Subject: Power strip for our 19-inch cabinets

Hello,

We fit out network and server cabinets and need a 1U rack power distribution unit with twelve C13 outlets, fed from one UPS outlet. We expect to take 20,000 a year and can pay up to 18 euros each, cord included. Later we will want versions with other numbers of outlets in the same rack width, so please keep new tooling for those small.

The rack is standard (IEC 60297): face 482.6 mm wide, hole columns 465.1 mm apart, M6 holes at 15.875 mm, 450 mm clear between the posts and 44.45 mm of height. The posts are sheet flanges 2 mm thick, open behind. Overall depth may be 60 mm and mass 1 kg with the cord. Some customers need the outlets turned 45 degrees up or down. In those positions the unit may take two rack units.

The feed is 230 V, 10 A in total, already protected at the UPS. The unit needs a C14 plug that reaches a socket 1.2 m away. Outlets and plug follow IEC 60320. People push plugs in with up to 60 N. A plug should come out at 10 to 50 N, and a 60 N pull on the supply cord must not reach any electrical joint.

One switch must cut both poles of all outlets and show when they are live. A 15 N knock must not turn the loads off, yet staff must be able to switch without tools.

It works indoors in dry air at 0 to 40 °C. No finger may reach live metal (IP20), and earth resistance from the plug to any outlet or exposed metal of the housing must stay below 0.1 ohm.

Regards,
Purchasing, cabinet systems

The designer's answer:

### What the rack, the plugs and the cord dictate

Between the posts there are 450 mm, less two ears and their screw heads. Each outlet sees 60 N inward and up to 50 N outward. The cord sees 60 N. All outlets together carry 10 A, and since the UPS protects the feed, I add no fuse. At 20,000 units a year, moulds and progressive dies are reasonable. The 18 euros leave little for hand wiring.

### Choices weighed

| Question | Chosen | Alternative, and why it loses |
|---|---|---|
| Outlet direction | Upright, 24 mm pitch | Lying down, each needs 29.6 + 2 = 31.6 mm, so twelve take 379 mm. That leaves 64 mm for the switch, cord anchorage and caps, which need 90 |
| Contacts | Three common rails behind six outlets | Twelve bought outlets have 36 tabs to connect. The rails need nine soldered eyes |
| Body | Extruded aluminium channel | The three walls in 1 mm steel weigh 128 × 427 × 1 × 7.85e-6 = 0.43 kg, against 0.22 kg in 1.5 mm aluminium. That uses up the 0.2 kg in hand before any grooves or nuts are added |
| Turning the unit | Ears refitted in other holes | A pivot bolt on the axis would take the place of the cord |
| Guarding the switch | Removable clear cover | A fixed collar wide enough for a finger also admits the corner of a plug |

### A row that slides into a channel

The body is 43.6 mm square and 427 mm long, open at the front. A groove 1.9 mm deep runs behind each front lip and takes panel flanges of 1.6 mm. Small hooks on the flanges sit behind upstands in the profile, so the two walls can't spread. Other versions need other panels in the row, not a new housing.

From the cord end the face adds up as: cap 4, its tongue 9.5, cord panel 21.5, switch panel 43, two outlet modules of 154.5, blank panel 43, a gap of 1 and end cap 12. That makes 443 mm.

The gap takes tolerances and heat. From 20 to 40 °C the 416.5 mm of plastic outgrows the aluminium by about 416.5 × 47e-6 × 20 = 0.4 mm. A rubber buffer 12 mm long in a 10.5 mm space keeps the row pressed together, with an estimated 20 N. Lips of 2.5 mm lie behind the seams.

### Gripping 36 pins with six stampings

Each module has three phosphor bronze rails, one for each pole. A rail is a trough with six pairs of leaves. The throat is 0.7 mm and the pin 2 mm, so each leaf moves 0.66 mm. As a cantilever 6 × 0.61 mm and 13 mm long, it presses with 3 × 110,000 × 0.1135 × 0.66 / 13³ = 11 N. Six leaves at a friction of 0.3 to 0.45 hold a plug with 20 to 30 N.

The trough has about 6.5 mm² of metal. At a wire eye 4.6 mm² is left, so 10 A gives 2.2 A/mm² there.

A carrier shuts the rails in from behind. Pushing a plug loads the carrier and its four screws. Pulling one loads the module's floor and the front lips.

### Keeping a knock off the rocker

I buy a lit double-pole rocker rated 16 A. Its raised end stands 6.8 mm out of the face. The clear cover is 7.5 mm high inside, stands on the panel and clips into it. Its barbs slope both ways, so it pulls off by hand.

### Where the cord's pull goes

The cord leaves through the cord cap, so the body needs no cord opening. A clamp squeezes the 7 mm sheath onto the cord panel. The pull then runs through that panel into the cap's tongue and the cap's four screws, one of which also holds the ear. With the buffer's 20 N, the tongue carries 80 N about 2 mm behind the face. The cap levers on its rear edge, so the two nearer screws take up to 80 × 41.6 / (2 × 17.3) = 96 N each. While the ear is off, the one that is left takes up to 192 N. The wires inside stay slack.

### Ears within half a millimetre

Each ear is an angle of 1.52 mm steel, held by two M4 screws. Heads of 1.5 mm make 443 + 2 × (1.52 + 1.5) = 449.0 mm. Common button heads of 2.2 mm would make 450.4 and foul the posts. Six holes on a 12 mm radius give straight and 45 degrees either way, and a peg finds the position.

The plastic caps would insulate the ears, so a third screw earths each one. It is a countersunk M3, flush with the ear, and forms its thread in a port of the body, through the anodising. Three holes in the ear let it reach the same port at every angle. A steel sleeve in the cap stands between ear and port, so the joint stays tight when the plastic creeps. Powder would keep the screw's head off the steel, so the ears are zinc-plated and black-passivated.

### Earthing the body last

An M4 stud in the rear wall takes the cord's earth and the outlets' earth, each under its own nut. It lies behind the blank panel, so both nuts can be tightened after the wired row is in place. A toothed washer against the wall bites through the anodising.

### Pieces and processes

| Piece | Material | Process, and what it asks of the shape |
|---|---|---|
| Body | Aluminium 6063-T6 | Extruded, sawn, drilled, anodised; one open section, slit screw ports |
| Outlet modules, contact carriers | PC V0 | Moulded; draft, walls near 1.5, no undercuts |
| Caps, panels, cord clamp | PC-ABS V0 | Moulded; ribs of 1.2 behind the panels' 2 mm faces |
| Switch cover | Clear PC | Moulded, parted under the lid |
| Contact rails | Phosphor bronze, tinned | Progressive die and folding; inside bend radius twice the thickness |
| Brackets | Steel DC01, zinc-plated, black-passivated | Progressive die; half-sheared peg, three countersinks, same part at both ends |

Bought parts are the switch, the 1.5 m cord with moulded C14 plug, grommet, buffer, stud, nuts, washers, terminals, inserts, sleeves and screws.

### Order of assembly

1. Solder the links to the rails, drop the rails into the modules and screw on the carriers.
2. Snap in the switch. Thread the cord through its cap, clamp it to its panel and solder the switch.
3. Clinch the stud into the body. Slide in the wired row from the cord end and screw on the cord cap.
4. Fasten both earth terminals through the open front at the far end.
5. Slide in the blank panel, then fit the end cap with its buffer.
6. Screw on the brackets, the countersunk screws first, test earth, insulation and polarity, and clip on the cover.

### Check against the brief

| Target | Verdict |
|---|---|
| Rack face and holes | Met: 482.6 wide, columns 465.1 apart, pitch 15.875 |
| 450 between posts | Met at nominal size: 449.0 over the screw heads, which leaves just under 1 mm for all tolerances and the plating. These must be added up before release |
| Height 44.45 | Met: 44 over caps and brackets |
| Depth 60 | Met when straight: 52.5 with the cover. Missed at 45 degrees: about 65. The square caps alone take 44 × 1.41 = 62 there, so a lower cover is no cure. Question to the buyer, before any unit is sold for turned mounting: may it be 65 deep? |
| Mass 1 kg | Met: 0.8 kg with the cord |
| 45 degrees up or down | Met if the ears are set one rack hole higher, on two screws each: about 65 tall over the cover, within two units. In the usual three holes it reaches into a third |
| Twelve C13 outlets, C14 plug | Met in layout; gauges to be tried on moulded parts |
| 10 A, 230 V | To be tested for temperature rise; the rails carry 2.2 A/mm² at their narrowest, the cord and links 10 A on 1 mm², and the switch is rated 16 A |
| Reach 1.2 m | Met: 1.5 m of sheathed cord, 0.03 of it inside |
| Push of 60 N | To be tested at the end outlets, which overhang the carrier's screws |
| Withdrawal 10 to 50 N | To be tested; 20 to 30 N expected |
| Cord pull 60 N | To be tested |
| Both poles cut, lamp | Met by the bought switch |
| Knock of 15 N, no tools | To be tested; 0.7 mm between cover and rocker |
| 0 to 40 °C | Expansion met: it takes 0.4 of the 1 mm gap and leaves 0.6 for tolerances, whose sum over body and row is still to be worked out. At 0 °C the buffer stays squeezed by 1.5 − 0.4 = 1.1 mm; heating under load to be tested |
| IP20 | Met: the pin slots are 4.7 × 2.3, and the test finger is 12 wide |
| Earth below 0.1 ohm | To be tested on body, outlets and ears, and on the ears at all three angles; the cord's earth core, 0.4 m longer than its sheath, takes 1.9 × 0.0195 = 0.04. The longer of the ears' earth screws has 0.013 m of steel at 5 mm² between head and body, which adds 0.013 × 0.2 / 5 = 0.0005. On the way to the farthest outlet, 0.26 m of rail adds 0.26 × 0.12 / 6.5 = 0.005, and the short leads 0.001. Either way about 0.06 is left for the joints |
| Other versions | Met in part: body and caps stay the same, and six outlets need only a longer blank panel. Other numbers need a new module, carrier and rail. These should be tooled once, for two outlets: beside the sixes they give every even number up to twelve, each with its own blank panel, and ten with three more links to solder |
| 18 euros | Not costed: pieces, tooling share and assembly time must be priced before moulds are ordered; common rails, one bracket for both ends and slide-in panels serve it |

The model still lacks the module, carrier and rail for two outlets.

There are trade-offs. Oily pins could bring the withdrawal force down to about 11 N, close to the limit, even before the leaves relax. The withdrawal test must include oiled pins and aged rails; below 10 N, the rails need a narrower throat. The ears' screw heads leave only 0.5 mm a side between the posts. Changing the angle means taking the unit out of the rack and undoing six screws. The cord passes behind its post, so the unit must come out far ear first. Nothing inside can be serviced in the rack. The clamp's squeeze depends on how far its screws are driven, so the cord pull test must also fix their torque.

design.py (build123d, millimetres) builds the pieces and their assembly, and ends with product, the parts list, where each made piece names the folder of its shop programs. Its other words: bodies: what moves as one, the first standing still; joins: how the copies of a body hold; joints: a tree, each at 0 in the pose drawn; after: joints that move first; holds_by: the pair that keeps a setting, or hand, or load; stops: copies that meet at the end of a range; cables: drawn only; order: each copy with the way it comes from, and how far; show: about six seconds of the product at work; stands: false if it is held, hung or bolted down; mounted: what a wall, door or bench holds; comes_out: pulls right out; limbs: a latch, tab or flap that bends as part of its piece; yearly: how many are made in a year; spec: the ratings, loads, sizes and flows of such a product; tools: tool points with their payload. Part 1 of 2:

FILE: design.py
"""1U rack power distribution unit: twelve C13 outlets, a lit switch under a cover and a fixed cord with a C14 plug."""
from math import cos, radians, sin

from build123d import *


# Rack face: IEC 60297, 1U
RACK_WIDTH, RACK_COLUMNS, RACK_PITCH = 482.6, 465.1, 15.875
LENGTH, HEIGHT = 443, 44  # over the caps, which are square
DRAFT = 0.5

# Body
BODY, BODY_CORNER, OPENING = 43.6, 1.2, 38.6
BODY_WALL, LIP, GROOVE = 1.5, 1.3, 1.9  # a groove lies behind each lip
HOOK, HOOK_DEPTH, UPSTAND = 1.3, 1.4, 1.2  # the panels hook behind an upstand and so tie the walls together
FLUTES, FLUTE_PITCH, FLUTE_D, FLUTE_DEPTH, FLUTE_MIDDLE = 3, 3.5, 2, 0.25, 15.5
PORT_BORE, PORT_D, PORT_SLIT, PORT_REACH = 2.7, 4.9, 1.4, 18.5  # for thread-forming screws M3
# Screw ports about the body's middle: rearward, upward, and the way to their wall
PORTS = [(4.5, PORT_REACH, 90), (4.5, -PORT_REACH, -90), (PORT_REACH, 13, 0), (PORT_REACH, -13, 0)]
STUD_X, STUD_D, STUD_LENGTH = 192, 4, 12  # self-clinching earth stud, reached through the blank panel's place

# The row of panels, from the cord end
CORD_CAP, TONGUE, CORD_PANEL, SWITCH_PANEL, MODULE, BLANK_PANEL, END_CAP = 4, 9.5, 21.5, 43, 154.5, 43, 12
PANEL_WALL, SEAM_CHAMFER = 2, 0.3
PLAY, SIDE_PLAY, LEAD_IN = 0.15, 0.3, 0.4  # a side in the grooves: in depth, and across the channel's mouth
LAP, LAP_T = 2.5, 1.2  # a lip lies behind each seam
BODY_FROM, BODY_TO = -LENGTH / 2 + CORD_CAP, LENGTH / 2 - END_CAP
CORD_PANEL_X = BODY_FROM + TONGUE + CORD_PANEL / 2
SWITCH_X = CORD_PANEL_X + (CORD_PANEL + SWITCH_PANEL) / 2
MODULE_XS = [SWITCH_X + SWITCH_PANEL / 2 + MODULE * (i + 0.5) for i in range(2)]
BLANK_X = MODULE_XS[1] + (MODULE + BLANK_PANEL) / 2
# The row ends 1 short of the end cap, for tolerances and heat. A buffer, squeezed 1.5, holds its seams shut with about 20 N
BUFFER_D, BUFFER_TIP, BUFFER_LENGTH, BUFFER_DEPTH = 10, 8.4, 12, 8
FLANGE_FRONT, FLANGE_BACK = LIP + PLAY, LIP + GROOVE - PLAY
FLANGE_SPAN, FLANGE_WIDTH = BODY - 2 * (LIP + SIDE_PLAY), 3
HOOKS_APART, RIB_SPAN, PANEL_RIB = FLANGE_SPAN - HOOK, 33.6, 1.2
BLANK_RIBS, BLANK_RIB_PITCH, BLANK_RIB_HEIGHT = 4, 10, 6

# Outlets: IEC 60320 sheet F (C13), without shutters. Outlines are width, height, chamfer and corner radius.
OUTLETS, OUTLET_PITCH = 6, 24
NOSE, NOSE_LEAD = (15.5, 22.7, 5, 3), 0.4  # 15.8 x 23 at its foot
WELL, WELL_DEPTH = (22, 29.6, 7, 5), 18
POLE_PITCH, EARTH_OFFSET, PIN_SLOT, SLOT_LEAD = 7, 4, (4.7, 2.3), 0.3
POLES = [(-EARTH_OFFSET / 2, -POLE_PITCH), (EARTH_OFFSET / 2, 0), (-EARTH_OFFSET / 2, POLE_PITCH)]  # live, earth, neutral
FIELD, FIELD_LINE, FIELD_DEPTH = (147, 35), 0.6, 0.4
WALL, RIB = 1.5, 1.8  # wells, noses and carrier; the roots of loaded ribs
WELL_FLOOR = 2
GUIDE_DEPTH, GUIDE_LEAD = 8.3, (0.3, 0.7)  # ribs that keep the leaves' mouth in line with its slot
MODULE_DEPTH = WELL_DEPTH + WELL_FLOOR
BOSS_D, PILOT_D, CLEAR_D = 5.8, 2.4, 3.4  # for tapping screws of 2.9
CARRIER_SCREWS = [(i * 1.5 * OUTLET_PITCH, y) for i in (-1, 1) for y in (-12.8, 12.8)]  # behind the second and fifth wells
POST_HEIGHT, POST_PILOT = 7, 7.6  # the screws' posts stand past the rails: over 5 of creepage from live to screw

# Contact rail and its carrier
RAIL_LENGTH, RAIL_T, RAIL_FLAT, RAIL_SIDE, RAIL_CORNER = 136, 0.61, 1.6, 4, 1
RAIL_R = 2 * RAIL_T
LEAF_WIDTH, LEAF_LENGTH, LEAF_LEAN, LEAF_FLARE, LEAF_TIP = 6, 13, 7.3, 30, 2  # their mouth is wider than the pin's slot
LEAF_XS = [(i - (OUTLETS - 1) / 2) * OUTLET_PITCH for i in range(OUTLETS)]  # a rail is the same either way round
EYE_X, EYE_WIDTH = 65.5, 1.5  # a wire is hooked through a closed eye at each end of the trough, and then soldered
RAIL_DEPTH = MODULE_DEPTH + RAIL_SIDE
LANE = (RAIL_LENGTH + 0.6, 5.9, RAIL_SIDE + 0.2)  # one in line with each pole; its rail floats and centres itself on the pins
FENCE = (RAIL_LENGTH + EARTH_OFFSET + 4, 1.15, RAIL_SIDE + 1)  # between the poles: over 5 of creepage from live to earth
FENCE_GROOVE = (FENCE[0] + 0.8, 1.7, FENCE[2] + 0.2)
CARRIER_FLOOR, HOOD = 2.2, (9.5, 7.4, POST_HEIGHT + 2.5)
WIRE_SEAT, WIRE_NECK = (4.5, 2.9), 2.1  # a wire is pressed through the neck, and is then captive in its seat
CARRIER_LENGTH, CARRIER_WIDTH = FENCE_GROOVE[0] + 2 * WALL, 2 * POLE_PITCH + LANE[1] + 2 * WALL

# Caps
CAP_WALL, CAP_SKIRT, CAP_CORNER, CAP_RIB = 2.5, 2.2, 0.8, 34
# Flange heads, seated with 0.25 Nm over the forming torque, bear on the caps with 15 MPa.
CAP_SCREW_HEAD, SEAT_D, CORD_CAP_SEAT, END_CAP_SEAT = (6.9, 1.65), 7.3, 1.7, 2.7
TONGUE_RIB, TONGUE_RIBS_APART = 6, 12
LUG_X, LUG_WIDTH, LUG_REACH, LUGS_APART = -9, 10, 2.5, BODY - 2 * BODY_WALL - 2 * SIDE_PLAY - WALL
BOLT_RADIUS, TILT = 12, 45  # straight or tilted either way; no quarter turn and no depth settings
INSERT_D, INSERT_LENGTH, INSERT_HOLE_DEPTH, INSERT_BOSS = 5, 6, 7.3, 9  # 5 is the hole's size: a knurl of 5.5 melts into its wall
PEG_D, PEG_HEIGHT, PEG_SLOT = 3, 0.8, (7, 3.6, 1.2)

# Brackets, of 16-gauge sheet
BRACKET_T, BRACKET_R, EAR_CORNER, EAR_HOLE = 1.52, 1, 4.5, (10.5, 7, 3.2)
EAR, EAR_HOLE_AT = (RACK_WIDTH - LENGTH) / 2, (RACK_COLUMNS - LENGTH) / 2
LEG_END, LEG_CORNER = 20.5, 7
BOLT_HOLE, KEYHOLE_D, KEYHOLE_THROAT = 4.5, 14.8, 8.5
BOLT_ANGLES = [side + tilt for side in (90, -90) for tilt in (-TILT, 0, TILT)]
# A countersunk screw earths each bracket: through a sleeve in the cap, it reaches the body's first port at every tilt
EAR_SCREW, SLEEVE = (3, 5.5, 1.25), (4.5, 3.2)  # thread, head and its depth; outside and bore
EAR_PORT = Pos(*PORTS[0][:2])
EAR_SCREWS = [Rot(Z=tilt) * EAR_PORT for tilt in (-TILT, 0, TILT)]

# Switch: double-pole rocker for a cut-out of 30 x 22, inside a thin rim
CUTOUT, BEZEL, BEZEL_T = (30, 22), (31, 25), 2
RIM, RIM_WALL, RIM_HEIGHT = (35, 30.5, 36), 1.4, 3  # width, height at the ends and in the middle
ROCKER_R, ROCKER_WIDTH, PIVOT_DEPTH, THROW = 12, 19, 2, 26
CASE, TAB, TAB_PITCH, TAB_EYE = (26.4, 21.6, 18), (0.8, 6.3, 9), (20, 11), 1.7

# Clear switch cover: it stands in the rim on four feet, and two clips catch behind the panel
COVER_WALL, COVER_INSIDE, COVER_PLAY, COVER_FEET = 1.2, 7.5, 0.2, 24
CLIP_WIDTH, CLIP_Y, CLIP_DEPTH, CLIP_SLIT, CLIP_DRAFT = 7, 16, 3.8, 1, 0.1
BARB, BARB_LAND, CLIP_BEND, COVER_OFF = 0.6, 0.2, 4.3, 40  # the barbs slope both ways: it pulls off with about 8 N
POCKET, POCKET_WALL = (2.4, CLIP_WIDTH + 1, CLIP_DEPTH + 0.4), 1.2  # a walled pocket takes each clip

# Cord
CORD_D, CORE_D = 7, 2.5
GROMMET_NECK, GROMMET_D, GROMMET_LIP = 11, 13.5, 1.5
GROMMET_COLLAR, GROMMET_MOUTH = 3, 2.3  # its bell mouth stands through the bracket and keeps the cord off the steel
CLAMP_X, CLAMP_SCREWS, CLAMP_WIDTH, CLAMP_T = -3, (-7.2, 7.2), 7, 4
SADDLES_APART, CLAMP_TOOTH, CROSS_RIB = 4.2, 1, 8  # a tooth kinks the cord between two saddles
# The screws draw the clamp onto the sheath until it is squeezed by a fifth; its feet stay clear on any cord from 6.3 to 8.
CLAMP_GAP, CLAMP_FOOT = 0.8 * CORD_D, 4.4
SADDLE_DEPTH = (BODY - CLAMP_GAP) / 2
CLAMP_DEPTH = SADDLE_DEPTH + CLAMP_GAP
WASHER_T, NUT_T, TERMINAL_T, TERMINAL_LENGTH, BARREL_D = 0.5, 3.2, 0.8, 17, 4

# Plug: IEC 60320 sheet E (C14)
SHROUD, RECESS, RECESS_DEPTH = (20.2, 28, 5.8, 3.5), (16.3, 24.25, 4.7, 2), 17
SHROUD_LENGTH, GRIP_LENGTH, RELIEF_LENGTH = 24, 20, 18
PIN, PIN_REACH, EARTH_LEAD = (4, 2, 20), 12, 3
PIN_PLACES = [Pos(x, y, PIN_REACH - RECESS_DEPTH + (0 if y else EARTH_LEAD)) for x, y in POLES]
PLUG_AT, PLUG_TURN = (-203.5, -133), 44

UP, DOWN = (Align.CENTER, Align.CENTER, Align.MIN), (Align.CENTER, Align.CENTER, Align.MAX)
RIGHTWARD, LEFTWARD = (Align.MIN, Align.CENTER), (Align.MAX, Align.CENTER)


def level(z):
    return Plane.XY.offset(z)


def coupler(width, height, corner_cut, radius, grow=0):
    """The keyed outline of an appliance coupler, its two chamfers toward +x."""
    with BuildSketch(mode=Mode.PRIVATE) as outline:
        Rectangle(width, height)
        chamfer(outline.vertices().group_by(Axis.X)[-1], corner_cut)
        fillet(outline.vertices().group_by(Axis.X)[0], radius)
        fillet(outline.vertices().filter_by_position(Axis.X, 0, width), 2)
        if grow:
            offset(amount=grow)
    return outline.sketch


def barrel(width, end_height, height, grow=0):
    """A rectangle whose top and bottom bulge."""
    with BuildSketch(mode=Mode.PRIVATE) as outline:
        with BuildLine():
            top = ThreePointArc((width / 2, end_height / 2), (0, height / 2), (-width / 2, end_height / 2))
            bottom = ThreePointArc((-width / 2, -end_height / 2), (0, -height / 2), (width / 2, -end_height / 2))
            Line(top @ 1, bottom @ 0)
            Line(bottom @ 1, top @ 0)
        make_face()
        fillet(outline.vertices(), 3)
        if grow:
            offset(amount=grow)
    return outline.sketch


def body_section():
    """The open channel: x runs rearward from its middle, y upward."""
    inside, slot = BODY - 2 * BODY_WALL, HOOK + 2 * SIDE_PLAY
    with BuildSketch(mode=Mode.PRIVATE) as section:
        RectangleRounded(BODY, BODY, BODY_CORNER)
        RectangleRounded(inside, inside, 0.2, mode=Mode.SUBTRACT)
        with Locations((-BODY / 2 + LIP, 0)):
            Rectangle(GROOVE + HOOK_DEPTH + LIP, BODY - BODY_WALL, align=RIGHTWARD)
            Rectangle(GROOVE, BODY - 2 * LIP, align=RIGHTWARD, mode=Mode.SUBTRACT)
            Rectangle(BODY / 2, HOOKS_APART - slot - 2 * UPSTAND, align=RIGHTWARD, mode=Mode.SUBTRACT)
            with GridLocations(0, HOOKS_APART, 1, 2):
                Rectangle(GROOVE + HOOK_DEPTH, slot, align=RIGHTWARD, mode=Mode.SUBTRACT)
        with Locations((-BODY / 2, 0)):
            Rectangle(LIP + GROOVE, OPENING, align=RIGHTWARD, mode=Mode.SUBTRACT)
        with Locations([Location((x, y), way) for x, y, way in PORTS]):
            Circle(PORT_D / 2)
            Rectangle(PORT_D / 2, PORT_D, align=RIGHTWARD)
            Circle(PORT_BORE / 2, mode=Mode.SUBTRACT)
            Rectangle(PORT_D, PORT_SLIT, rotation=180, align=RIGHTWARD, mode=Mode.SUBTRACT)
        with Locations((FLUTE_MIDDLE, 0)), GridLocations(FLUTE_PITCH, BODY + FLUTE_D - 2 * FLUTE_DEPTH, FLUTES, 2):
            Circle(FLUTE_D / 2, mode=Mode.SUBTRACT)
    return section.sketch


def make_body():
    with BuildPart() as body:
        with BuildSketch(Plane.YZ.offset(BODY_FROM)):
            add(body_section())
        extrude(amount=BODY_TO - BODY_FROM)
        with Locations(Plane.XZ.offset(-BODY / 2) * Pos(STUD_X, 0)):
            Hole(STUD_D / 2, 2 * BODY_WALL)
    return body.part


def panel_section():
    """A face with a hooked flange for each groove: x is the depth behind the face, y runs upward."""
    with BuildSketch(mode=Mode.PRIVATE) as section:
        Rectangle(PANEL_WALL, OPENING - 2 * SIDE_PLAY, align=RIGHTWARD)
        with Locations((FLANGE_FRONT, 0)), GridLocations(0, FLANGE_SPAN - FLANGE_WIDTH, 1, 2):
            Rectangle(FLANGE_BACK - FLANGE_FRONT, FLANGE_WIDTH, align=RIGHTWARD)
        with Locations((FLANGE_BACK, 0)), GridLocations(0, HOOKS_APART, 1, 2):
            Rectangle(HOOK_DEPTH, HOOK, align=RIGHTWARD)
    return section.sketch


def panel(length, laps=(1,)):
    """A plain panel, its face on z = 0 and looking up; at the ends in laps, a lip reaches behind its neighbour."""
    end, top = length / 2, -PANEL_WALL - PLAY
    with BuildPart(mode=Mode.PRIVATE) as plate:
        with BuildSketch(Plane((0, 0, 0), x_dir=(0, 0, -1), z_dir=(1, 0, 0))):
            add(panel_section())
        extrude(amount=end, both=True)
        chamfer(plate.edges().group_by(Axis.Z)[-1].filter_by(Axis.Y), SEAM_CHAMFER)
        chamfer([e for e in plate.edges().filter_by(Axis.Z) if abs(e.center().Y) > HOOKS_APART / 2 - HOOK and e.center().Z < top], LEAD_IN)
        for side in laps:
            with BuildSketch(Plane.XZ.rotated((0, 0, 90 - 90 * side))):
                Polygon((end - PANEL_RIB, -PANEL_WALL), (end - PANEL_RIB, top - LAP_T), (end + LAP, top - LAP_T), (end + LAP, top - LEAD_IN),
                        (end + LAP - 2 * LEAD_IN, top), (end, top), (end, -PANEL_WALL), align=None)
            extrude(amount=RIB_SPAN / 2, both=True)
    return plate.part


def make_blank_panel():
    with BuildPart() as part:
        add(panel(BLANK_PANEL))
        with BuildSketch(level(-PANEL_WALL)), GridLocations(BLANK_RIB_PITCH, 0, BLANK_RIBS, 1):  # ribs
            Rectangle(PANEL_RIB, RIB_SPAN)
        extrude(amount=-BLANK_RIB_HEIGHT, taper=DRAFT)
        with BuildSketch(level(-PANEL_WALL)), Locations((BLANK_PANEL / 2, 0)):  # a braced wall for the buffer
            Rectangle(PANEL_RIB, BUFFER_D + 2, align=LEFTWARD)
            Rectangle(BLANK_RIB_PITCH, PANEL_RIB, align=LEFTWARD)
        extrude(amount=PANEL_WALL - BUFFER_DEPTH - BUFFER_D / 2, taper=DRAFT)
    return part.part


def make_cord_panel():
    with BuildPart() as part:
        add(panel(CORD_PANEL, laps=(-1, 1)))
        screws = [(CLAMP_X, y) for y in CLAMP_SCREWS]
        with BuildSketch(level(-PANEL_WALL)), Locations(screws):  # bosses for the clamp
            Circle(BOSS_D / 2)
        extrude(amount=PANEL_WALL - SADDLE_DEPTH, taper=DRAFT)
        with BuildSketch(level(-PANEL_WALL)), Locations((CLAMP_X, 0)), GridLocations(SADDLES_APART, 0, 2, 1):  # saddles
            Rectangle(PANEL_RIB, 2 * CLAMP_SCREWS[1])
        extrude(amount=PANEL_WALL - SADDLE_DEPTH, taper=DRAFT)
        with BuildSketch(level(-PANEL_WALL)), GridLocations(CORD_PANEL - PANEL_RIB, 0, 2, 1):  # cross ribs
            Rectangle(PANEL_RIB, RIB_SPAN)
        extrude(amount=-CROSS_RIB, taper=DRAFT)
        for x, y in screws:  # gussets against a pull on the cord
            with BuildSketch(level(-PANEL_WALL)), Locations((0, y)):
                Rectangle(CORD_PANEL - PANEL_RIB, PANEL_RIB + 0.1)
            with BuildSketch(level(2 - SADDLE_DEPTH)), Locations((x, y)):
                Rectangle(2 * BOSS_D, PANEL_RIB - 0.2)
            loft()
        with BuildSketch(level(-SADDLE_DEPTH)), Locations(screws):
            Circle(PILOT_D / 2)
        extrude(amount=SADDLE_DEPTH - PANEL_WALL, taper=DRAFT, mode=Mode.SUBTRACT)
    return part.part


def make_cord_clamp():
    """A bridge that presses the sheath onto the saddles, between two feet that keep it from spreading"""
    screws = [(0, y) for y in CLAMP_SCREWS]
    with BuildPart() as clamp:
        with BuildSketch():
            SlotCenterPoint((0, 0), screws[1], CLAMP_WIDTH)
        extrude(amount=CLAMP_T, taper=DRAFT)
        with BuildSketch(), Locations(screws):
            Circle(BOSS_D / 2)
        extrude(amount=-CLAMP_FOOT, taper=DRAFT)
        Box(PANEL_RIB, 2 * CLAMP_SCREWS[1], CLAMP_TOOTH, align=DOWN)
        with BuildSketch(), Locations(screws):
            Circle(CLEAR_D / 2)
        extrude(amount=CLAMP_FOOT, both=True, taper=-DRAFT, mode=Mode.SUBTRACT)
    return clamp.part


def make_switch_panel():
    with BuildPart() as part:
        add(panel(SWITCH_PANEL))
        with BuildSketch():
            add(barrel(*RIM))
        extrude(amount=RIM_HEIGHT, taper=6 * DRAFT)
        with BuildSketch():
            add(barrel(*RIM, grow=-RIM_WALL))
        extrude(amount=RIM_HEIGHT, taper=-DRAFT, mode=Mode.SUBTRACT)
        fillet(part.edges().group_by(Axis.Z)[-1], RIM_WALL / 4)
        Box(*CUTOUT, PANEL_WALL, align=DOWN, mode=Mode.SUBTRACT)
        with BuildSketch(level(-PANEL_WALL)), PolarLocations(CLIP_Y, 2, 90):  # the pockets open only toward the body's walls
            Rectangle(POCKET[0] - COVER_PLAY + POCKET_WALL, POCKET[1] + 2 * POCKET_WALL, align=LEFTWARD)
        extrude(amount=PANEL_WALL - POCKET[2] - POCKET_WALL, taper=DRAFT)
        add(clip_pockets(), mode=Mode.SUBTRACT)
    return part.part


def clip_pockets():
    with BuildPart(mode=Mode.PRIVATE) as pockets:
        with BuildSketch(), PolarLocations(CLIP_Y + COVER_PLAY, 2, 90):
            Rectangle(*POCKET[:2], align=LEFTWARD)
        extrude(amount=-POCKET[2], taper=DRAFT)
    return pockets.part


def make_switch_cover():
    """Its lid overhangs the skirt, as a grip"""
    skirt, top, hook = -RIM_WALL - COVER_PLAY, COVER_INSIDE + COVER_WALL, -PANEL_WALL + COVER_PLAY
    with BuildPart() as clip:
        with BuildSketch(Plane.YZ):
            with Locations((CLIP_Y, 0)):
                Polygon((-COVER_WALL - CLIP_DRAFT, top), (CLIP_DRAFT - COVER_WALL, -CLIP_DEPTH), (-COVER_PLAY, -CLIP_DEPTH),
                        (BARB, hook - BARB - BARB_LAND), (BARB, hook - BARB), (0, hook), (-CLIP_DRAFT, top), align=None)
        extrude(amount=CLIP_WIDTH, both=True)
        with BuildSketch(level(top)):
            Rectangle(CLIP_WIDTH, RIM[2])
        extrude(amount=-top - CLIP_DEPTH, taper=DRAFT, mode=Mode.INTERSECT)
    with BuildPart() as cover:
        with BuildSketch(level(COVER_INSIDE)):
            add(barrel(*RIM, grow=skirt))
        extrude(amount=-COVER_INSIDE, taper=DRAFT)
        with BuildSketch(level(COVER_INSIDE)):
            add(barrel(*RIM, grow=skirt - COVER_WALL))
        extrude(amount=-COVER_INSIDE, taper=-DRAFT, mode=Mode.SUBTRACT)
        with BuildSketch(level(COVER_INSIDE)):
            add(barrel(*RIM, grow=-COVER_PLAY))
        extrude(amount=COVER_WALL)
        fillet(cover.edges().group_by(Axis.Z)[-1], COVER_WALL / 2)
        with BuildSketch(), GridLocations(COVER_FEET + RIM[0], 0, 2, 1):  # the skirt clears the bezel
            Rectangle(RIM[0], RIM[2])
        extrude(amount=BEZEL_T + COVER_PLAY, mode=Mode.SUBTRACT)
        with BuildSketch(level(top)), GridLocations(0, 2 * CLIP_Y + COVER_WALL, 1, 2):  # gaps in which the clips bend
            Rectangle(CLIP_WIDTH + 2 * CLIP_SLIT, 3 * COVER_WALL)
        extrude(amount=-top, taper=-DRAFT, mode=Mode.SUBTRACT)
        with PolarLocations(0, 2):
            add(clip.part)
    return cover.part

def make_outlet_module():
    row = GridLocations(OUTLET_PITCH, 0, OUTLETS, 1).locations
    with BuildPart() as nose:
        extrude(coupler(*NOSE), -WELL_DEPTH, taper=-DRAFT)
        chamfer(nose.faces().sort_by(Axis.Z)[-1].edges(), NOSE_LEAD)
    with BuildPart() as well:  # the room for a plug's shroud
        extrude(coupler(*WELL), -WELL_DEPTH, taper=DRAFT)
        add(nose.part, mode=Mode.SUBTRACT)
        fillet(well.faces().sort_by(Axis.Z)[0].edges(), WALL / 3)
    with BuildPart() as guides:  # one at each end of a slot, reaching between the leaves' flares
        with BuildSketch(level(-WALL)):
            Rectangle(OUTLET_PITCH, PANEL_RIB)
        extrude(amount=WALL - GUIDE_DEPTH, taper=DRAFT)
        tip = guides.faces().sort_by(Axis.Z)[0]
        chamfer(tip.edges().filter_by(Axis.X), *GUIDE_LEAD, reference=tip)
        with BuildSketch(level(-WALL)):
            Rectangle(*PIN_SLOT)
        extrude(amount=WALL - GUIDE_DEPTH, taper=-DRAFT, mode=Mode.SUBTRACT)
    with BuildPart() as chambers:  # one for each pole
        with BuildSketch(level(-WALL)):
            add(coupler(*NOSE, grow=-WALL))
            with GridLocations(0, POLE_PITCH, 1, 2):
                Rectangle(OUTLET_PITCH, WALL, mode=Mode.SUBTRACT)
        extrude(amount=WALL - MODULE_DEPTH, taper=-DRAFT)
        with Locations(POLES):
            add(guides.part, mode=Mode.SUBTRACT)
    with BuildPart() as slot:  # for a pin, with a funnel at its mouth
        with BuildSketch():
            Rectangle(*(size + 2 * SLOT_LEAD for size in PIN_SLOT))
        extrude(amount=-SLOT_LEAD, taper=45)
        Box(*PIN_SLOT, WALL, align=DOWN)
    with BuildPart() as module:
        add(panel(MODULE))
        with Locations(row):
            add(extrude(coupler(*WELL, grow=WALL), -MODULE_DEPTH, taper=DRAFT, mode=Mode.PRIVATE))
            add([well.part, chambers.part], mode=Mode.SUBTRACT)
            with Locations(POLES):
                add(slot.part, mode=Mode.SUBTRACT)
        with BuildSketch(level(-MODULE_DEPTH)), GridLocations(0, POLE_PITCH, 1, 2):  # fences between the rails
            Rectangle(*FENCE[:2])
        extrude(amount=-FENCE[2], taper=DRAFT)
        with BuildSketch(level(-MODULE_DEPTH)), Locations(CARRIER_SCREWS):  # posts for the carrier
            Circle(BOSS_D / 2)
        extrude(amount=-POST_HEIGHT, taper=DRAFT)
        with BuildSketch(level(-MODULE_DEPTH - POST_HEIGHT)), Locations(CARRIER_SCREWS):
            Circle(PILOT_D / 2)
        extrude(amount=POST_PILOT, taper=DRAFT, mode=Mode.SUBTRACT)
        with BuildSketch():  # the fine line round the six outlets
            Rectangle(FIELD[0] + FIELD_LINE, FIELD[1] + FIELD_LINE)
            offset(amount=-FIELD_LINE, mode=Mode.SUBTRACT)
        extrude(amount=-FIELD_DEPTH, mode=Mode.SUBTRACT)
    return module.part


def make_contact_rail():
    """A trough with a pair of spring leaves for each outlet"""
    middle = RAIL_R + RAIL_T / 2
    with BuildPart() as rail:
        with BuildSketch(Plane.YZ):
            with BuildLine():
                base = Line((0, RAIL_T / 2), (RAIL_FLAT / 2, RAIL_T / 2))
                root = JernArc(base @ 1, base % 1, middle, 90 + LEAF_LEAN)
                leaf = PolarLine(root @ 1, LEAF_LENGTH, direction=root % 1)
                throat = JernArc(leaf @ 1, leaf % 1, middle, -LEAF_FLARE)
                PolarLine(throat @ 1, LEAF_TIP, direction=throat % 1)
            trace(line_width=RAIL_T)
            mirror(about=Plane.YZ)
        extrude(amount=RAIL_LENGTH / 2, both=True)
        with BuildSketch(Plane.XZ) as comb:
            Rectangle(RAIL_LENGTH, RAIL_SIDE, align=(Align.CENTER, Align.MIN))
            with Locations([(x, 0) for x in LEAF_XS]):
                Rectangle(LEAF_WIDTH, 2 * LEAF_LENGTH, align=(Align.CENTER, Align.MIN))
            fillet([v for v in comb.vertices() if abs(v.Y - RAIL_SIDE) < 0.01], RAIL_CORNER)
        extrude(amount=POLE_PITCH, both=True, mode=Mode.INTERSECT)
        with BuildSketch(), PolarLocations(EYE_X, 2):
            Rectangle(EYE_WIDTH, POLE_PITCH, align=(Align.CENTER, Align.MIN))
        extrude(amount=RAIL_R + RAIL_T, mode=Mode.SUBTRACT)
    return rail.part


def make_contact_carrier():
    """A tray with a lane for each rail, open downward, grooved for the fences and notched for the wires"""
    posts = [Location((x, y), 90 if y > 0 else -90) for x, y in CARRIER_SCREWS]
    with BuildPart() as carrier:
        with BuildSketch():
            RectangleRounded(CARRIER_LENGTH, CARRIER_WIDTH, 1)
        extrude(amount=LANE[2] + CARRIER_FLOOR, taper=DRAFT)
        with BuildSketch(), Locations(posts), Locations((BOSS_D / 2, 0)):  # a hood over each of the module's posts
            RectangleRounded(HOOD[1], HOOD[0], 0.5, align=LEFTWARD)
        extrude(amount=HOOD[2], taper=DRAFT)
        with BuildSketch(), Locations(posts), Locations((-BOSS_D / 2 - PLAY, 0)):
            Rectangle(HOOD[1], BOSS_D + 2 * PLAY, align=RIGHTWARD)
        extrude(amount=POST_HEIGHT, taper=DRAFT, mode=Mode.SUBTRACT)
        with BuildSketch(level(POST_HEIGHT)), Locations(posts):
            Circle(CLEAR_D / 2)
        extrude(amount=HOOD[2] - POST_HEIGHT, mode=Mode.SUBTRACT)
        with BuildSketch(), Locations(POLES):
            Rectangle(*LANE[:2])
        extrude(amount=LANE[2], taper=DRAFT, mode=Mode.SUBTRACT)
        with BuildSketch(), GridLocations(0, POLE_PITCH, 1, 2):
            Rectangle(*FENCE_GROOVE[:2])
        extrude(amount=FENCE_GROOVE[2], taper=DRAFT, mode=Mode.SUBTRACT)
        with BuildSketch(), Locations(POLES), PolarLocations(EYE_X, 2):
            SlotOverall(*WIRE_SEAT)
            Rectangle(OUTLET_PITCH, WIRE_NECK, align=RIGHTWARD)
        extrude(amount=LANE[2] + CARRIER_FLOOR, taper=DRAFT, mode=Mode.SUBTRACT)
    return carrier.part


def screw_seats(grow=0):
    """The seats of a cap's screws, each open to the side."""
    with BuildSketch(mode=Mode.PRIVATE) as seats, Locations([Location((x, y), way) for x, y, way in PORTS]):
        Circle(SEAT_D / 2 + grow)
        Rectangle(SEAT_D, SEAT_D + 2 * grow, align=RIGHTWARD)
    return seats.sketch


def cap(length, seat_depth):
    """A hollow cap: its end face on z = 0, x rearward from its middle."""
    ports = [Location((x, y), way) for x, y, way in PORTS]
    inserts = [(0, BOLT_RADIUS), (0, -BOLT_RADIUS)]
    with BuildPart(mode=Mode.PRIVATE) as part:
        with BuildSketch(level(-length)):
            RectangleRounded(HEIGHT, HEIGHT, CAP_CORNER)
        outside = extrude(amount=length, taper=DRAFT)
        with BuildSketch(level(-length)):
            RectangleRounded(HEIGHT - 2 * CAP_SKIRT, HEIGHT - 2 * CAP_SKIRT, CAP_CORNER)
        extrude(amount=length - CAP_WALL, taper=DRAFT, mode=Mode.SUBTRACT)
        with BuildSketch(level(-CAP_WALL)):  # floors of the screw seats
            add(screw_seats(CAP_SKIRT))
        extrude(amount=-WALL)
        with BuildSketch(level(-CAP_WALL)), Locations(ports):  # pillars down to the ports
            Circle(SEAT_D / 2)
            Rectangle(SEAT_D, SEAT_D, align=RIGHTWARD)
        extrude(amount=CAP_WALL - length, taper=DRAFT)
        with BuildSketch(level(-CAP_WALL)):  # webs from the pillars to the inserts' bosses
            for insert, (x, y, _) in zip(inserts, PORTS):
                SlotCenterPoint(((insert[0] + x) / 2, (insert[1] + y) / 2), insert, 4)
        extrude(amount=CAP_WALL - min(length, INSERT_HOLE_DEPTH + WALL), taper=DRAFT)
        add(outside, mode=Mode.INTERSECT)
        with BuildSketch(level(-CAP_WALL)), Locations(inserts):  # bosses, each on a rib from the front
            Circle(INSERT_BOSS / 2)
            with Locations((-(HEIGHT - CAP_SKIRT) / 2, 0)):
                Rectangle(CAP_RIB, RIB, align=RIGHTWARD)
        extrude(amount=CAP_WALL - INSERT_HOLE_DEPTH - WALL, taper=DRAFT)
        with BuildSketch(level(-CAP_WALL)):  # lugs that centre it in the body
            with Locations((LUG_X, 0)), GridLocations(0, LUGS_APART, 1, 2):
                Rectangle(LUG_WIDTH, WALL)
        extrude(amount=CAP_WALL - length - LUG_REACH, taper=DRAFT)
        extrude(screw_seats(), -seat_depth, mode=Mode.SUBTRACT)
        with BuildSketch(level(-seat_depth)):
            with Locations(ports[1:]):
                Circle(CLEAR_D / 2)
            with Locations(ports[:1]):  # for the ear screw's sleeve
                Circle(SLEEVE[0] / 2)
        extrude(amount=seat_depth - length, taper=-DRAFT, mode=Mode.SUBTRACT)
        with BuildSketch(), Locations(inserts):
            Circle(INSERT_D / 2)
        extrude(amount=-INSERT_HOLE_DEPTH, taper=DRAFT, mode=Mode.SUBTRACT)
        with BuildSketch():  # radial slots for the bracket's peg
            with PolarLocations(0, 2), PolarLocations(BOLT_RADIUS, 3, -TILT, 2 * TILT, endpoint=True):
                SlotOverall(*PEG_SLOT[:2])
        extrude(amount=-PEG_SLOT[2], mode=Mode.SUBTRACT)
    return part.part


def make_end_cap():
    return cap(END_CAP, END_CAP_SEAT)


def make_cord_cap():
    with BuildPart() as part:
        add(cap(CORD_CAP, CORD_CAP_SEAT))
        with BuildSketch(level(-CAP_WALL)), Locations((-BODY / 2, 0)):  # the tongue, which takes the row's thrust
            add(panel_section())
        extrude(amount=CAP_WALL - CORD_CAP - TONGUE, taper=DRAFT)
        with BuildSketch(level(-CAP_WALL)), Locations((-BODY / 2 + PANEL_WALL / 2, 0)), GridLocations(0, TONGUE_RIBS_APART, 1, 2):
            Rectangle(PANEL_WALL / 2 + TONGUE_RIB, PANEL_RIB, align=RIGHTWARD)  # its ribs stop short of the cord panel's lip
        extrude(amount=CAP_WALL - CORD_CAP - TONGUE + LAP + SIDE_PLAY, taper=DRAFT)
        Hole(GROMMET_NECK / 2, CAP_WALL)
    return part.part


def make_bracket():
    """The leg lies on the cap's end face, z = 0, and the ear stands up at its front."""
    with BuildPart() as bracket:
        with BuildSketch(Plane.XZ) as angle:
            with Locations((-HEIGHT / 2, 0)):
                Rectangle(HEIGHT / 2 + LEG_END, BRACKET_T, align=Align.MIN)
                Rectangle(BRACKET_T, EAR, align=Align.MIN)
            fillet(angle.vertices().sort_by_distance((-HEIGHT / 2 + BRACKET_T, BRACKET_T))[0], BRACKET_R)
            fillet(angle.vertices().sort_by_distance((-HEIGHT / 2, 0))[0], BRACKET_R + BRACKET_T)
        extrude(amount=HEIGHT / 2, both=True)
        fillet(bracket.edges().filter_by(Axis.X).group_by(Axis.Z)[-1], EAR_CORNER)
        fillet(bracket.edges().filter_by(Axis.Z).group_by(Axis.X)[-1], LEG_CORNER)
        with BuildSketch(Plane.YZ.offset(-HEIGHT / 2)), Locations((0, EAR_HOLE_AT)), GridLocations(RACK_PITCH, 0, 3, 1):
            RectangleRounded(*EAR_HOLE, rotation=90)
        extrude(amount=BRACKET_T, mode=Mode.SUBTRACT)
        with BuildSketch():  # keyhole for the cord and a pair of holes for each tilt
            Circle(KEYHOLE_D / 2)
            Rectangle(LEG_END, KEYHOLE_THROAT, align=RIGHTWARD)
            with Locations([Rot(Z=a) * Pos(BOLT_RADIUS, 0) for a in BOLT_ANGLES]):
                Circle(BOLT_HOLE / 2)
            with Locations(EAR_SCREWS):
                Circle(CLEAR_D / 2)
        extrude(amount=BRACKET_T, mode=Mode.SUBTRACT)
        with Locations((0, 0, BRACKET_T)), Locations(EAR_SCREWS):  # countersinks
            Cone(EAR_SCREW[0] / 2, EAR_SCREW[1] / 2, EAR_SCREW[2], align=DOWN, mode=Mode.SUBTRACT)
        with Locations((-BOLT_RADIUS, 0, 0)):  # half-sheared peg
            Cylinder(PEG_D / 2, PEG_HEIGHT, align=DOWN)
        with Locations((-BOLT_RADIUS, 0, BRACKET_T)):
            Cylinder(PEG_D / 2, PEG_HEIGHT, align=DOWN, mode=Mode.SUBTRACT)
    return bracket.part


def on_rocker(angle, radius=ROCKER_R):
    """A point of the rocker's side, so many degrees from its crown, with the switch off."""
    turned = radians(angle - THROW / 2)
    return radius * sin(turned), radius * cos(turned) - PIVOT_DEPTH


def make_rocker():
    with BuildPart() as rocker:
        with BuildSketch(Plane.XZ):
            with BuildLine():
                ThreePointArc(on_rocker(-56), on_rocker(0, 5.6), on_rocker(56))
                ThreePointArc(on_rocker(56), on_rocker(80), on_rocker(100))
                Line(on_rocker(100), on_rocker(-100))
                ThreePointArc(on_rocker(-100), on_rocker(-80), on_rocker(-56))
            make_face()
        extrude(amount=ROCKER_WIDTH / 2, both=True)
        with Locations((0, 0, -PIVOT_DEPTH)):
            Cylinder(1.3, CASE[1], rotation=(90, 0, 0))
    return rocker.part


def make_switch_case():
    floor = on_rocker(-100)[1]
    with BuildPart() as case:
        with BuildSketch():
            RectangleRounded(*BEZEL, 0.6)
        extrude(amount=BEZEL_T)
        chamfer(case.edges().group_by(Axis.Z)[-1], 0.6)
        Box(*CASE, align=DOWN)
        with BuildSketch(Plane.XZ):  # snap arms
            edge, root = CUTOUT[0] / 2, CASE[0] / 2
            Polygon((root, -16), (edge - 0.8, -14), (edge + 0.5, -PANEL_WALL - 1), (edge + 0.5, -PANEL_WALL),
                    (edge - 0.1, -PANEL_WALL), (edge - 0.1, -0.5), (edge - 0.9, -0.5), (edge - 0.9, -PANEL_WALL - 2),
                    (root + 0.2, -13), (root, -13), align=None)
            mirror(about=Plane.YZ)
        extrude(amount=5, both=True)
        with Locations((0, 0, floor)):
            Box(2 * ROCKER_R + 0.3, ROCKER_WIDTH + 0.4, BEZEL_T - floor, align=UP, mode=Mode.SUBTRACT)
        with Locations((0, 0, -PIVOT_DEPTH)):
            Cylinder(1.35, CASE[1], rotation=(90, 0, 0), mode=Mode.SUBTRACT)
        with Locations((0, 0, -CASE[2])), GridLocations(*TAB_PITCH, 2, 2):
            Box(*TAB, align=DOWN)
            with Locations((0, 0, TAB[1] / 2 - TAB[2])):
                Cylinder(TAB_EYE / 2, TAB[0], rotation=(0, 90, 0), mode=Mode.SUBTRACT)
    return case.part


def make_plug():
    """Its mouth on z = 0 and its chamfers toward +x."""
    neck = SHROUD_LENGTH + GRIP_LENGTH
    with BuildPart() as plug:
        extrude(coupler(*SHROUD), -SHROUD_LENGTH)
        fillet(plug.edges().group_by(Axis.Z)[-1], 0.6)
        with BuildSketch(level(-SHROUD_LENGTH)):
            RectangleRounded(17, 24, 4)
        with BuildSketch(level(-neck)):
            RectangleRounded(15.5, 19, 4)
        loft()
        with Locations([(x, 0, -SHROUD_LENGTH - 5 * i) for x in (-8.5, 8.5) for i in (1, 2, 3)]):  # finger grooves
            Cylinder(1.2, SHROUD[1], rotation=(90, 0, 0), mode=Mode.SUBTRACT)
        with Locations((0, 0, -neck)):  # ribbed bend relief
            Cone(5.5, 7.5, RELIEF_LENGTH, align=DOWN)
        for i in range(4):
            with BuildSketch(level(-neck - 2 - 4 * i)):
                Circle(8)
                Circle(5.8 - 0.4 * i, mode=Mode.SUBTRACT)
            extrude(amount=-1.5, mode=Mode.SUBTRACT)
        extrude(coupler(*RECESS), -RECESS_DEPTH, mode=Mode.SUBTRACT)
        with Locations(PIN_PLACES):
            Box(*PIN, align=DOWN, mode=Mode.SUBTRACT)
    return plug.part


def make_plug_pin():
    with BuildPart() as pin:
        Box(*PIN, align=DOWN)
        chamfer(pin.edges().group_by(Axis.Z)[-1], 0.5)
    return pin.part


def make_grommet():
    with BuildPart() as grommet:
        with BuildSketch(Plane.XZ) as section:
            with Locations((CORD_D / 2, -CAP_WALL - GROMMET_LIP)):
                Rectangle((GROMMET_D - CORD_D) / 2, GROMMET_LIP + CAP_WALL + GROMMET_COLLAR, align=Align.MIN)
            fillet(section.vertices().group_by(Axis.X)[0].sort_by(Axis.Y)[-1], GROMMET_MOUTH)
            fillet(section.vertices().group_by(Axis.X)[-1], 0.8)
            with Locations((GROMMET_NECK / 2, -CAP_WALL)):
                Rectangle(GROMMET_D, CAP_WALL, align=Align.MIN, mode=Mode.SUBTRACT)
        revolve()
    return grommet.part


def make_buffer():
    with BuildPart() as buffer:
        Cone(BUFFER_TIP / 2, BUFFER_D / 2, BUFFER_LENGTH, align=DOWN)
    return buffer.part


def tapping_screw(length):
    """ST2.9, with a pan head and a cross recess."""
    d, head, head_height = 2.9, 5.5, 2.4
    with BuildPart() as screw:
        Cylinder(head / 2, head_height, align=UP)
        fillet(screw.edges().sort_by(Axis.Z)[-1], head_height / 2)
        Cylinder(d / 2, length, align=DOWN)
        chamfer(screw.edges().sort_by(Axis.Z)[0], 1.1)
        with Locations((0, 0, head_height)), PolarLocations(0, 2, angular_range=180):
            Box(d, d / 4, head_height / 2, align=DOWN, mode=Mode.SUBTRACT)
    return screw.part


def low_screw(d, length, head, head_height):
    """A wide, low head, with a socket for a hexagon key of 2."""
    with BuildPart() as screw:
        Cylinder(head / 2, head_height, align=UP)
        fillet(screw.edges().sort_by(Axis.Z)[-1], head_height / 2)
        Cylinder(d / 2, length, align=DOWN)
        chamfer(screw.edges().sort_by(Axis.Z)[0], d / 10)
        with BuildSketch(level(head_height)):
            RegularPolygon(1, 6, major_radius=False)
        extrude(amount=-0.45 * d, mode=Mode.SUBTRACT)
    return screw.part


def make_carrier_screw():
    return tapping_screw(9.5)


def make_clamp_screw():
    return tapping_screw(19)


def make_cord_cap_screw():
    return low_screw(3, 12, *CAP_SCREW_HEAD)


def make_end_cap_screw():
    return low_screw(3, 20, *CAP_SCREW_HEAD)


def make_bracket_screw():
    """Its head passes the 450 between the posts"""
    return low_screw(4, 8, 8, 1.5)


def ear_screw(length):
    """Countersunk, its head flush with the bracket."""
    d, head, depth = EAR_SCREW
    with BuildPart() as screw:
        Cone(d / 2, head / 2, depth, align=DOWN)
        with Locations((0, 0, -depth)):
            Cylinder(d / 2, length - depth, align=DOWN)
        chamfer(screw.edges().sort_by(Axis.Z)[0], d / 10)
        with BuildSketch():
            RegularPolygon(1, 6, major_radius=False)
        extrude(amount=-0.35 * d, mode=Mode.SUBTRACT)
    return screw.part


def make_cord_ear_screw():
    return ear_screw(16)


def make_end_ear_screw():
    return ear_screw(25)


def sleeve(length):
    """It stands on the body's port and carries the bracket."""
    with BuildPart() as tube:
        Cylinder(SLEEVE[0] / 2, length, align=DOWN)
        Cylinder(SLEEVE[1] / 2, length, align=DOWN, mode=Mode.SUBTRACT)
    return tube.part


def make_cord_cap_sleeve():
    return sleeve(CORD_CAP)


def make_end_cap_sleeve():
    return sleeve(END_CAP)


def make_insert():
    with BuildPart() as insert:
        Cylinder(INSERT_D / 2, INSERT_LENGTH, align=DOWN)
        Hole(2)
    return insert.part


def make_earth_stud():
    with BuildPart() as stud:
        Cylinder(STUD_D / 2, STUD_LENGTH, align=UP)
        chamfer(stud.edges().sort_by(Axis.Z)[-1], 0.4)
    return stud.part


def make_toothed_washer():
    with BuildPart() as washer:
        with BuildSketch():
            Circle(4)
            Circle(2.15, mode=Mode.SUBTRACT)
            with PolarLocations(4, 8):
                Rectangle(1.8, 1.2, mode=Mode.SUBTRACT)
        extrude(amount=WASHER_T)
    return washer.part


def make_ring_terminal():
    with BuildPart() as terminal:
        with BuildSketch():
            Circle(4)
            Rectangle(TERMINAL_LENGTH, BARREL_D - 0.4, align=LEFTWARD)
            Circle(2.15, mode=Mode.SUBTRACT)
        extrude(amount=TERMINAL_T)
        with BuildSketch(Plane.YZ.offset(-TERMINAL_LENGTH)), Locations((0, BARREL_D / 2)):
            Circle(BARREL_D / 2)
        extrude(amount=9)
    return terminal.part


def make_earth_nut():
    with BuildPart() as nut:
        with BuildSketch():
            RegularPolygon(3.5, 6, major_radius=False)
            Circle(STUD_D / 2, mode=Mode.SUBTRACT)
        extrude(amount=NUT_T)
    return nut.part


def face(x, depth=0, up=0):
    """A place on the front, or behind it, whose z looks at the user."""
    return Location(Plane.XZ.shift_origin((x, 0, HEIGHT / 2 + up))) * Pos(0, 0, -depth)


def point(x, depth, up=0):
    return [x, depth, HEIGHT / 2 + up]


LEFT, RIGHT = [Location(Plane(point(s * LENGTH / 2, BODY / 2), x_dir=(0, 1, 0), z_dir=(s, 0, 0))) for s in (-1, 1)]
FROM_BEHIND = Rot(180, 0, 0)
BOLTS = [end * Pos(0, s * BOLT_RADIUS) for end in (LEFT, RIGHT) for s in (-1, 1)]
RAILS = [face(m + x, RAIL_DEPTH, up) for m in MODULE_XS for x, up in POLES]
PLUG = Pos(*PLUG_AT, SHROUD[0] / 2) * Rot(Z=PLUG_TURN) * Location(Plane.XZ) * Rot(Z=90)
# On the stud: a toothed washer that bites the wall; then the cord's earth and the outlets' earth, each under its own washer and nut
STUD_SEAT = BODY - BODY_WALL
TERMINAL_DEPTHS = [STUD_SEAT - WASHER_T - i * (TERMINAL_T + WASHER_T + NUT_T) for i in range(2)]
WASHER_DEPTHS = [STUD_SEAT, *(depth - TERMINAL_T for depth in TERMINAL_DEPTHS)]

if __name__ == "__main__":
    module, carrier, rail, bracket = make_outlet_module(), make_contact_carrier(), make_contact_rail(), make_bracket()
    carrier_screw, clamp_screw, bolt, insert = make_carrier_screw(), make_clamp_screw(), make_bracket_screw(), make_insert()
    cord_cap_screw, end_cap_screw, pin = make_cord_cap_screw(), make_end_cap_screw(), make_plug_pin()
    washer, terminal, nut = make_toothed_washer(), make_ring_terminal(), make_earth_nut()
    assembly = Compound(children=[
        Pos(point(0, BODY / 2)) * make_body(),  # Body-1
        LEFT * make_cord_cap(),  # Cord cap-1
        RIGHT * make_end_cap(),  # End cap-1
        *[end * bracket for end in (LEFT, RIGHT)],  # Bracket
        face(CORD_PANEL_X) * make_cord_panel(),  # Cord panel-1
        face(SWITCH_X) * make_switch_panel(),  # Switch panel-1
        face(BLANK_X) * make_blank_panel(),  # Blank panel-1
        *[face(x) * module for x in MODULE_XS],  # Outlet module
        *[face(x, MODULE_DEPTH) * FROM_BEHIND * carrier for x in MODULE_XS],  # Contact carrier
        *[place * rail for place in RAILS],  # Contact rail
        face(SWITCH_X) * make_switch_case(),  # Switch case-1
        face(SWITCH_X) * make_rocker(),  # Rocker-1
        face(SWITCH_X) * make_switch_cover(),  # Switch cover-1
        face(CORD_PANEL_X + CLAMP_X, CLAMP_DEPTH) * FROM_BEHIND * make_cord_clamp(),  # Cord clamp-1
        LEFT * make_grommet(),  # Grommet-1
        RIGHT * Pos(BUFFER_DEPTH - BODY / 2, 0, -CAP_WALL) * make_buffer(),  # Buffer-1
        PLUG * make_plug(),  # Plug-1
        *[PLUG * place * pin for place in PIN_PLACES],  # Plug pin
        face(STUD_X, BODY) * make_earth_stud(),  # Earth stud-1
        *[face(STUD_X, depth) * washer for depth in WASHER_DEPTHS],  # Toothed washer
        *[face(STUD_X, depth) * terminal for depth in TERMINAL_DEPTHS],  # Earth ring terminal
        *[face(STUD_X, depth - WASHER_T) * nut for depth in WASHER_DEPTHS[1:]],  # Earth nut
        *[face(m + x, MODULE_DEPTH + HOOD[2], y) * FROM_BEHIND * carrier_screw for m in MODULE_XS for x, y in CARRIER_SCREWS],  # Carrier screw
        *[face(CORD_PANEL_X + CLAMP_X, CLAMP_DEPTH + CLAMP_T, y) * FROM_BEHIND * clamp_screw for y in CLAMP_SCREWS],  # Clamp screw
        *[LEFT * Pos(x, y, -CORD_CAP_SEAT) * cord_cap_screw for x, y, _ in PORTS[1:]],  # Cord cap screw
        *[RIGHT * Pos(x, y, -END_CAP_SEAT) * end_cap_screw for x, y, _ in PORTS[1:]],  # End cap screw
        *[place * insert for place in BOLTS],  # Insert
        *[place * Pos(Z=BRACKET_T) * bolt for place in BOLTS],  # Bracket screw
        LEFT * EAR_PORT * make_cord_cap_sleeve(),  # Cord cap sleeve-1
        RIGHT * EAR_PORT * make_end_cap_sleeve(),  # End cap sleeve-1
        LEFT * EAR_PORT * Pos(Z=BRACKET_T) * make_cord_ear_screw(),  # Cord ear screw-1
        RIGHT * EAR_PORT * Pos(Z=BRACKET_T) * make_end_ear_screw(),  # End ear screw-1
    ])


def copies(name, first, last):
    return [f"{name}-{i}" for i in range(first, last + 1)]


def wire(finish, *points, d=CORE_D):
    """A cable through pairs of a point and a direction."""
    return {"d": d, "finish": finish, "through": [["frame", list(at), list(way)] for at, way in points]}


def switch_tab(side, up):
    """The end of an input tab (side -1) or an output tab (side 1)."""
    return point(SWITCH_X + side * TAB_PITCH[0] / 2, CASE[2] + TAB[2], up * TAB_PITCH[1] / 2)


def rail_end(module, side, up):
    """The eye at one end of a module's live (up -1), earth (0) or neutral rail (1)."""
    x, y = POLES[up + 1]
    return point(MODULE_XS[module] + x + side * EYE_X, RAIL_DEPTH, y)


def module_steps(n):
    return [{"put": [f"Outlet module-{n}"]},
            {"put": copies("Contact rail", 3 * n - 2, 3 * n), "from": REAR, "travel": 25},
            {"put": [f"Contact carrier-{n}"], "from": REAR, "travel": 12},
            {"put": copies("Carrier screw", 4 * n - 3, 4 * n), "from": REAR, "travel": 25}]


def earth_steps(n):
    return [{"put": [name], "from": FRONT, "travel": 50} for name in (f"Earth ring terminal-{n}", f"Toothed washer-{n + 1}", f"Earth nut-{n}")]


def cover_clip(name, side):
    """The cover's upper (side 1) or lower clip, which bends inward about the lid's edge."""
    near, far = side * (CLIP_Y - COVER_WALL - 3 * CLIP_DRAFT), side * (CLIP_Y + 2 * BARB)
    half = (CLIP_WIDTH + CLIP_SLIT) / 2
    return {"name": name, "of": "Switch cover-1", "box": [[-half, min(near, far), -CLIP_DEPTH - 1], [half, max(near, far), COVER_INSIDE]],
            "at": point(SWITCH_X, -COVER_INSIDE, side * (CLIP_Y - COVER_WALL / 2)), "axis": [-side, 0, 0], "range": [0, CLIP_BEND]}


def cap_screw(length, head="flanged button head as ISO 7380-2", head_depth=0):
    return {"bought": f"thread-forming screw M3x{length}, {head}", "material": "cold-heading steel C10C",
            "finish": "zinc steel", "grams": 1, "threads": [{"male": True, "d": 3, "pitch": -0.5, "from": [0, 0, -head_depth], "to": [0, 0, -length]}]}


REAR, FRONT, CORD_END, FAR_END = [0, 1, 0], [0, -1, 0], [-1, 0, 0], [1, 0, 0]
BROWN, BLUE, GREEN_YELLOW = "#7a4420 plastic", "#2456c8 plastic", "#8fbf2a plastic"
COLOURS = {-1: BROWN, 0: GREEN_YELLOW, 1: BLUE}
SHEATH_END = point(CORD_PANEL_X + CLAMP_X + 7, BODY / 2)
SUPPLY_EARTH, OUTLET_EARTH = [point(STUD_X - TERMINAL_LENGTH, depth - BARREL_D / 2) for depth in TERMINAL_DEPTHS]
PLUG_TAIL = PLUG * Pos(Z=-SHROUD_LENGTH - GRIP_LENGTH - RELIEF_LENGTH)
CORD = [(SHEATH_END, CORD_END), (point(-LENGTH / 2 - 8, BODY / 2), CORD_END), ((-268, 15, 21), (-1, -0.1, 0)),
        ((-298, 38, 17), (0, 1, -0.2)), ((-270, 92, 13), (1, 0.7, -0.1)), ((-170, 125, 4), (1, 0, 0)), ((-30, 120, 4), (1, -0.1, 0)),
        ((0, 88, 4), (0, -1, 0)), ((-35, 56, 4), (-1, 0, 0)), ((-220, 54, 4), (-1, 0, 0)), ((-270, 28, 7), (-1, -0.1, 0)),
        ((-286, 56, 4), (0.2, 1, 0)), ((-215, 98, 4), (1, 0.2, 0)), ((-110, 108, 9), (1, 0, 0.1)),
        ((-66, 86, 13), (0, -1, 0)), ((-150, 66, 17), (-1, 0, 0.1)), ((-250, 72, 26), (-1, -0.1, 0)),
        ((-284, 46, 17), (-0.8, -0.6, -0.6)), ((-305, 12, 6), (-0.1, -1, -0.1)), ((-294, -34, 6), (0.5, -1, 0)),
        (PLUG_TAIL.position, PLUG_TAIL.z_axis.direction)]
CLIPS = {"upper clip": 1, "lower clip": -1}
BLACK = "#2a2a2c plastic"
SWITCH = "double-pole rocker switch 16 A 250 V with indicator lamp, snap-in 30 x 22"
CORD_SET = "mains cord H05VV-F 3G1.0, 1.5 m, with moulded IEC C14 plug 10 A 250 V"

product = {
    "name": "1U rack power distribution unit, 12 x C13",
    "yearly": 20000,
    "pieces": {
        "Body": {"folder": "body", "material": "aluminium 6063-T6", "finish": "aluminium"},
        "Cord cap": {"folder": "cord_cap", "material": "PC-ABS V0", "finish": BLACK},
        "End cap": {"folder": "end_cap", "material": "PC-ABS V0", "finish": BLACK},
        "Bracket": {"folder": "bracket", "material": "steel DC01", "finish": "blackened steel"},
        "Cord panel": {"folder": "cord_panel", "material": "PC-ABS V0", "finish": BLACK},
        "Switch panel": {"folder": "switch_panel", "material": "PC-ABS V0", "finish": BLACK},
        "Blank panel": {"folder": "blank_panel", "material": "PC-ABS V0", "finish": BLACK},
        "Outlet module": {"folder": "outlet_module", "material": "PC V0", "finish": BLACK},
        "Contact carrier": {"folder": "contact_carrier", "material": "PC V0", "finish": BLACK},
        "Contact rail": {"folder": "contact_rail", "material": "phosphor bronze", "finish": "tin"},
        "Cord clamp": {"folder": "cord_clamp", "material": "PC-ABS V0", "finish": BLACK},
        "Switch cover": {"folder": "switch_cover", "material": "PC", "finish": "clear"},
        "Switch case": {"bought": SWITCH, "material": "PA6 V0", "finish": BLACK, "grams": 12},
        "Rocker": {"bought": SWITCH, "material": "PC", "finish": "#d81e24 plastic", "grams": 2},
        "Plug": {"bought": CORD_SET, "material": "PVC", "finish": BLACK, "grams": 160},
        "Plug pin": {"bought": CORD_SET, "material": "brass C260", "finish": "nickel", "grams": 1.3},
        "Grommet": {"bought": "rubber cord grommet with a bell mouth, bore 7, for a hole of 11 in a wall of 2.5", "material": "rubber EPDM",
                    "finish": "black rubber", "grams": 0.7},
        "Buffer": {"bought": "FOOT 10x12"},
        "Earth stud": {"bought": "STUD M4x12"},
        "Toothed washer": {"bought": "toothed lock washer DIN 6797 A4.3", "material": "spring steel", "finish": "zinc steel", "grams": 0.1},
        "Earth ring terminal": {"bought": "crimp ring terminal M4, 0.5 to 1.5 mm2", "material": "copper", "finish": "tin", "grams": 0.7},
        "Earth nut": {"bought": "ISO4032 M4"},
        "Carrier screw": {"bought": "TAPPING 2.9x9.5"},
        "Clamp screw": {"bought": "TAPPING 2.9x19"},
        "Cord cap screw": cap_screw(12),
        "End cap screw": cap_screw(20),
        "Cord ear screw": cap_screw(16, "countersunk head", EAR_SCREW[2]),
        "End ear screw": cap_screw(25, "countersunk head", EAR_SCREW[2]),
        "Cord cap sleeve": {"bought": "rolled steel sleeve 4.5 x 3.2 x 4", "material": "steel DC01", "finish": "zinc steel", "grams": 0.2},
        "End cap sleeve": {"bought": "rolled steel sleeve 4.5 x 3.2 x 12", "material": "steel DC01", "finish": "zinc steel", "grams": 0.7},
        "Insert": {"bought": "INSERT M4x6"},
        "Bracket screw": {"bought": "ultra-low-head socket screw M4x8, head 8 x 1.5", "material": "cold-heading steel C10C", "finish": "blackened steel",
                          "grams": 1, "threads": [{"male": True, "d": 4, "pitch": 0.7, "from": [0, 0, 0], "to": [0, 0, -8]}]},
    },
    "bodies": {"frame": ["Body-1"], "rocker": ["Rocker-1"], "cover": ["Switch cover-1"]},
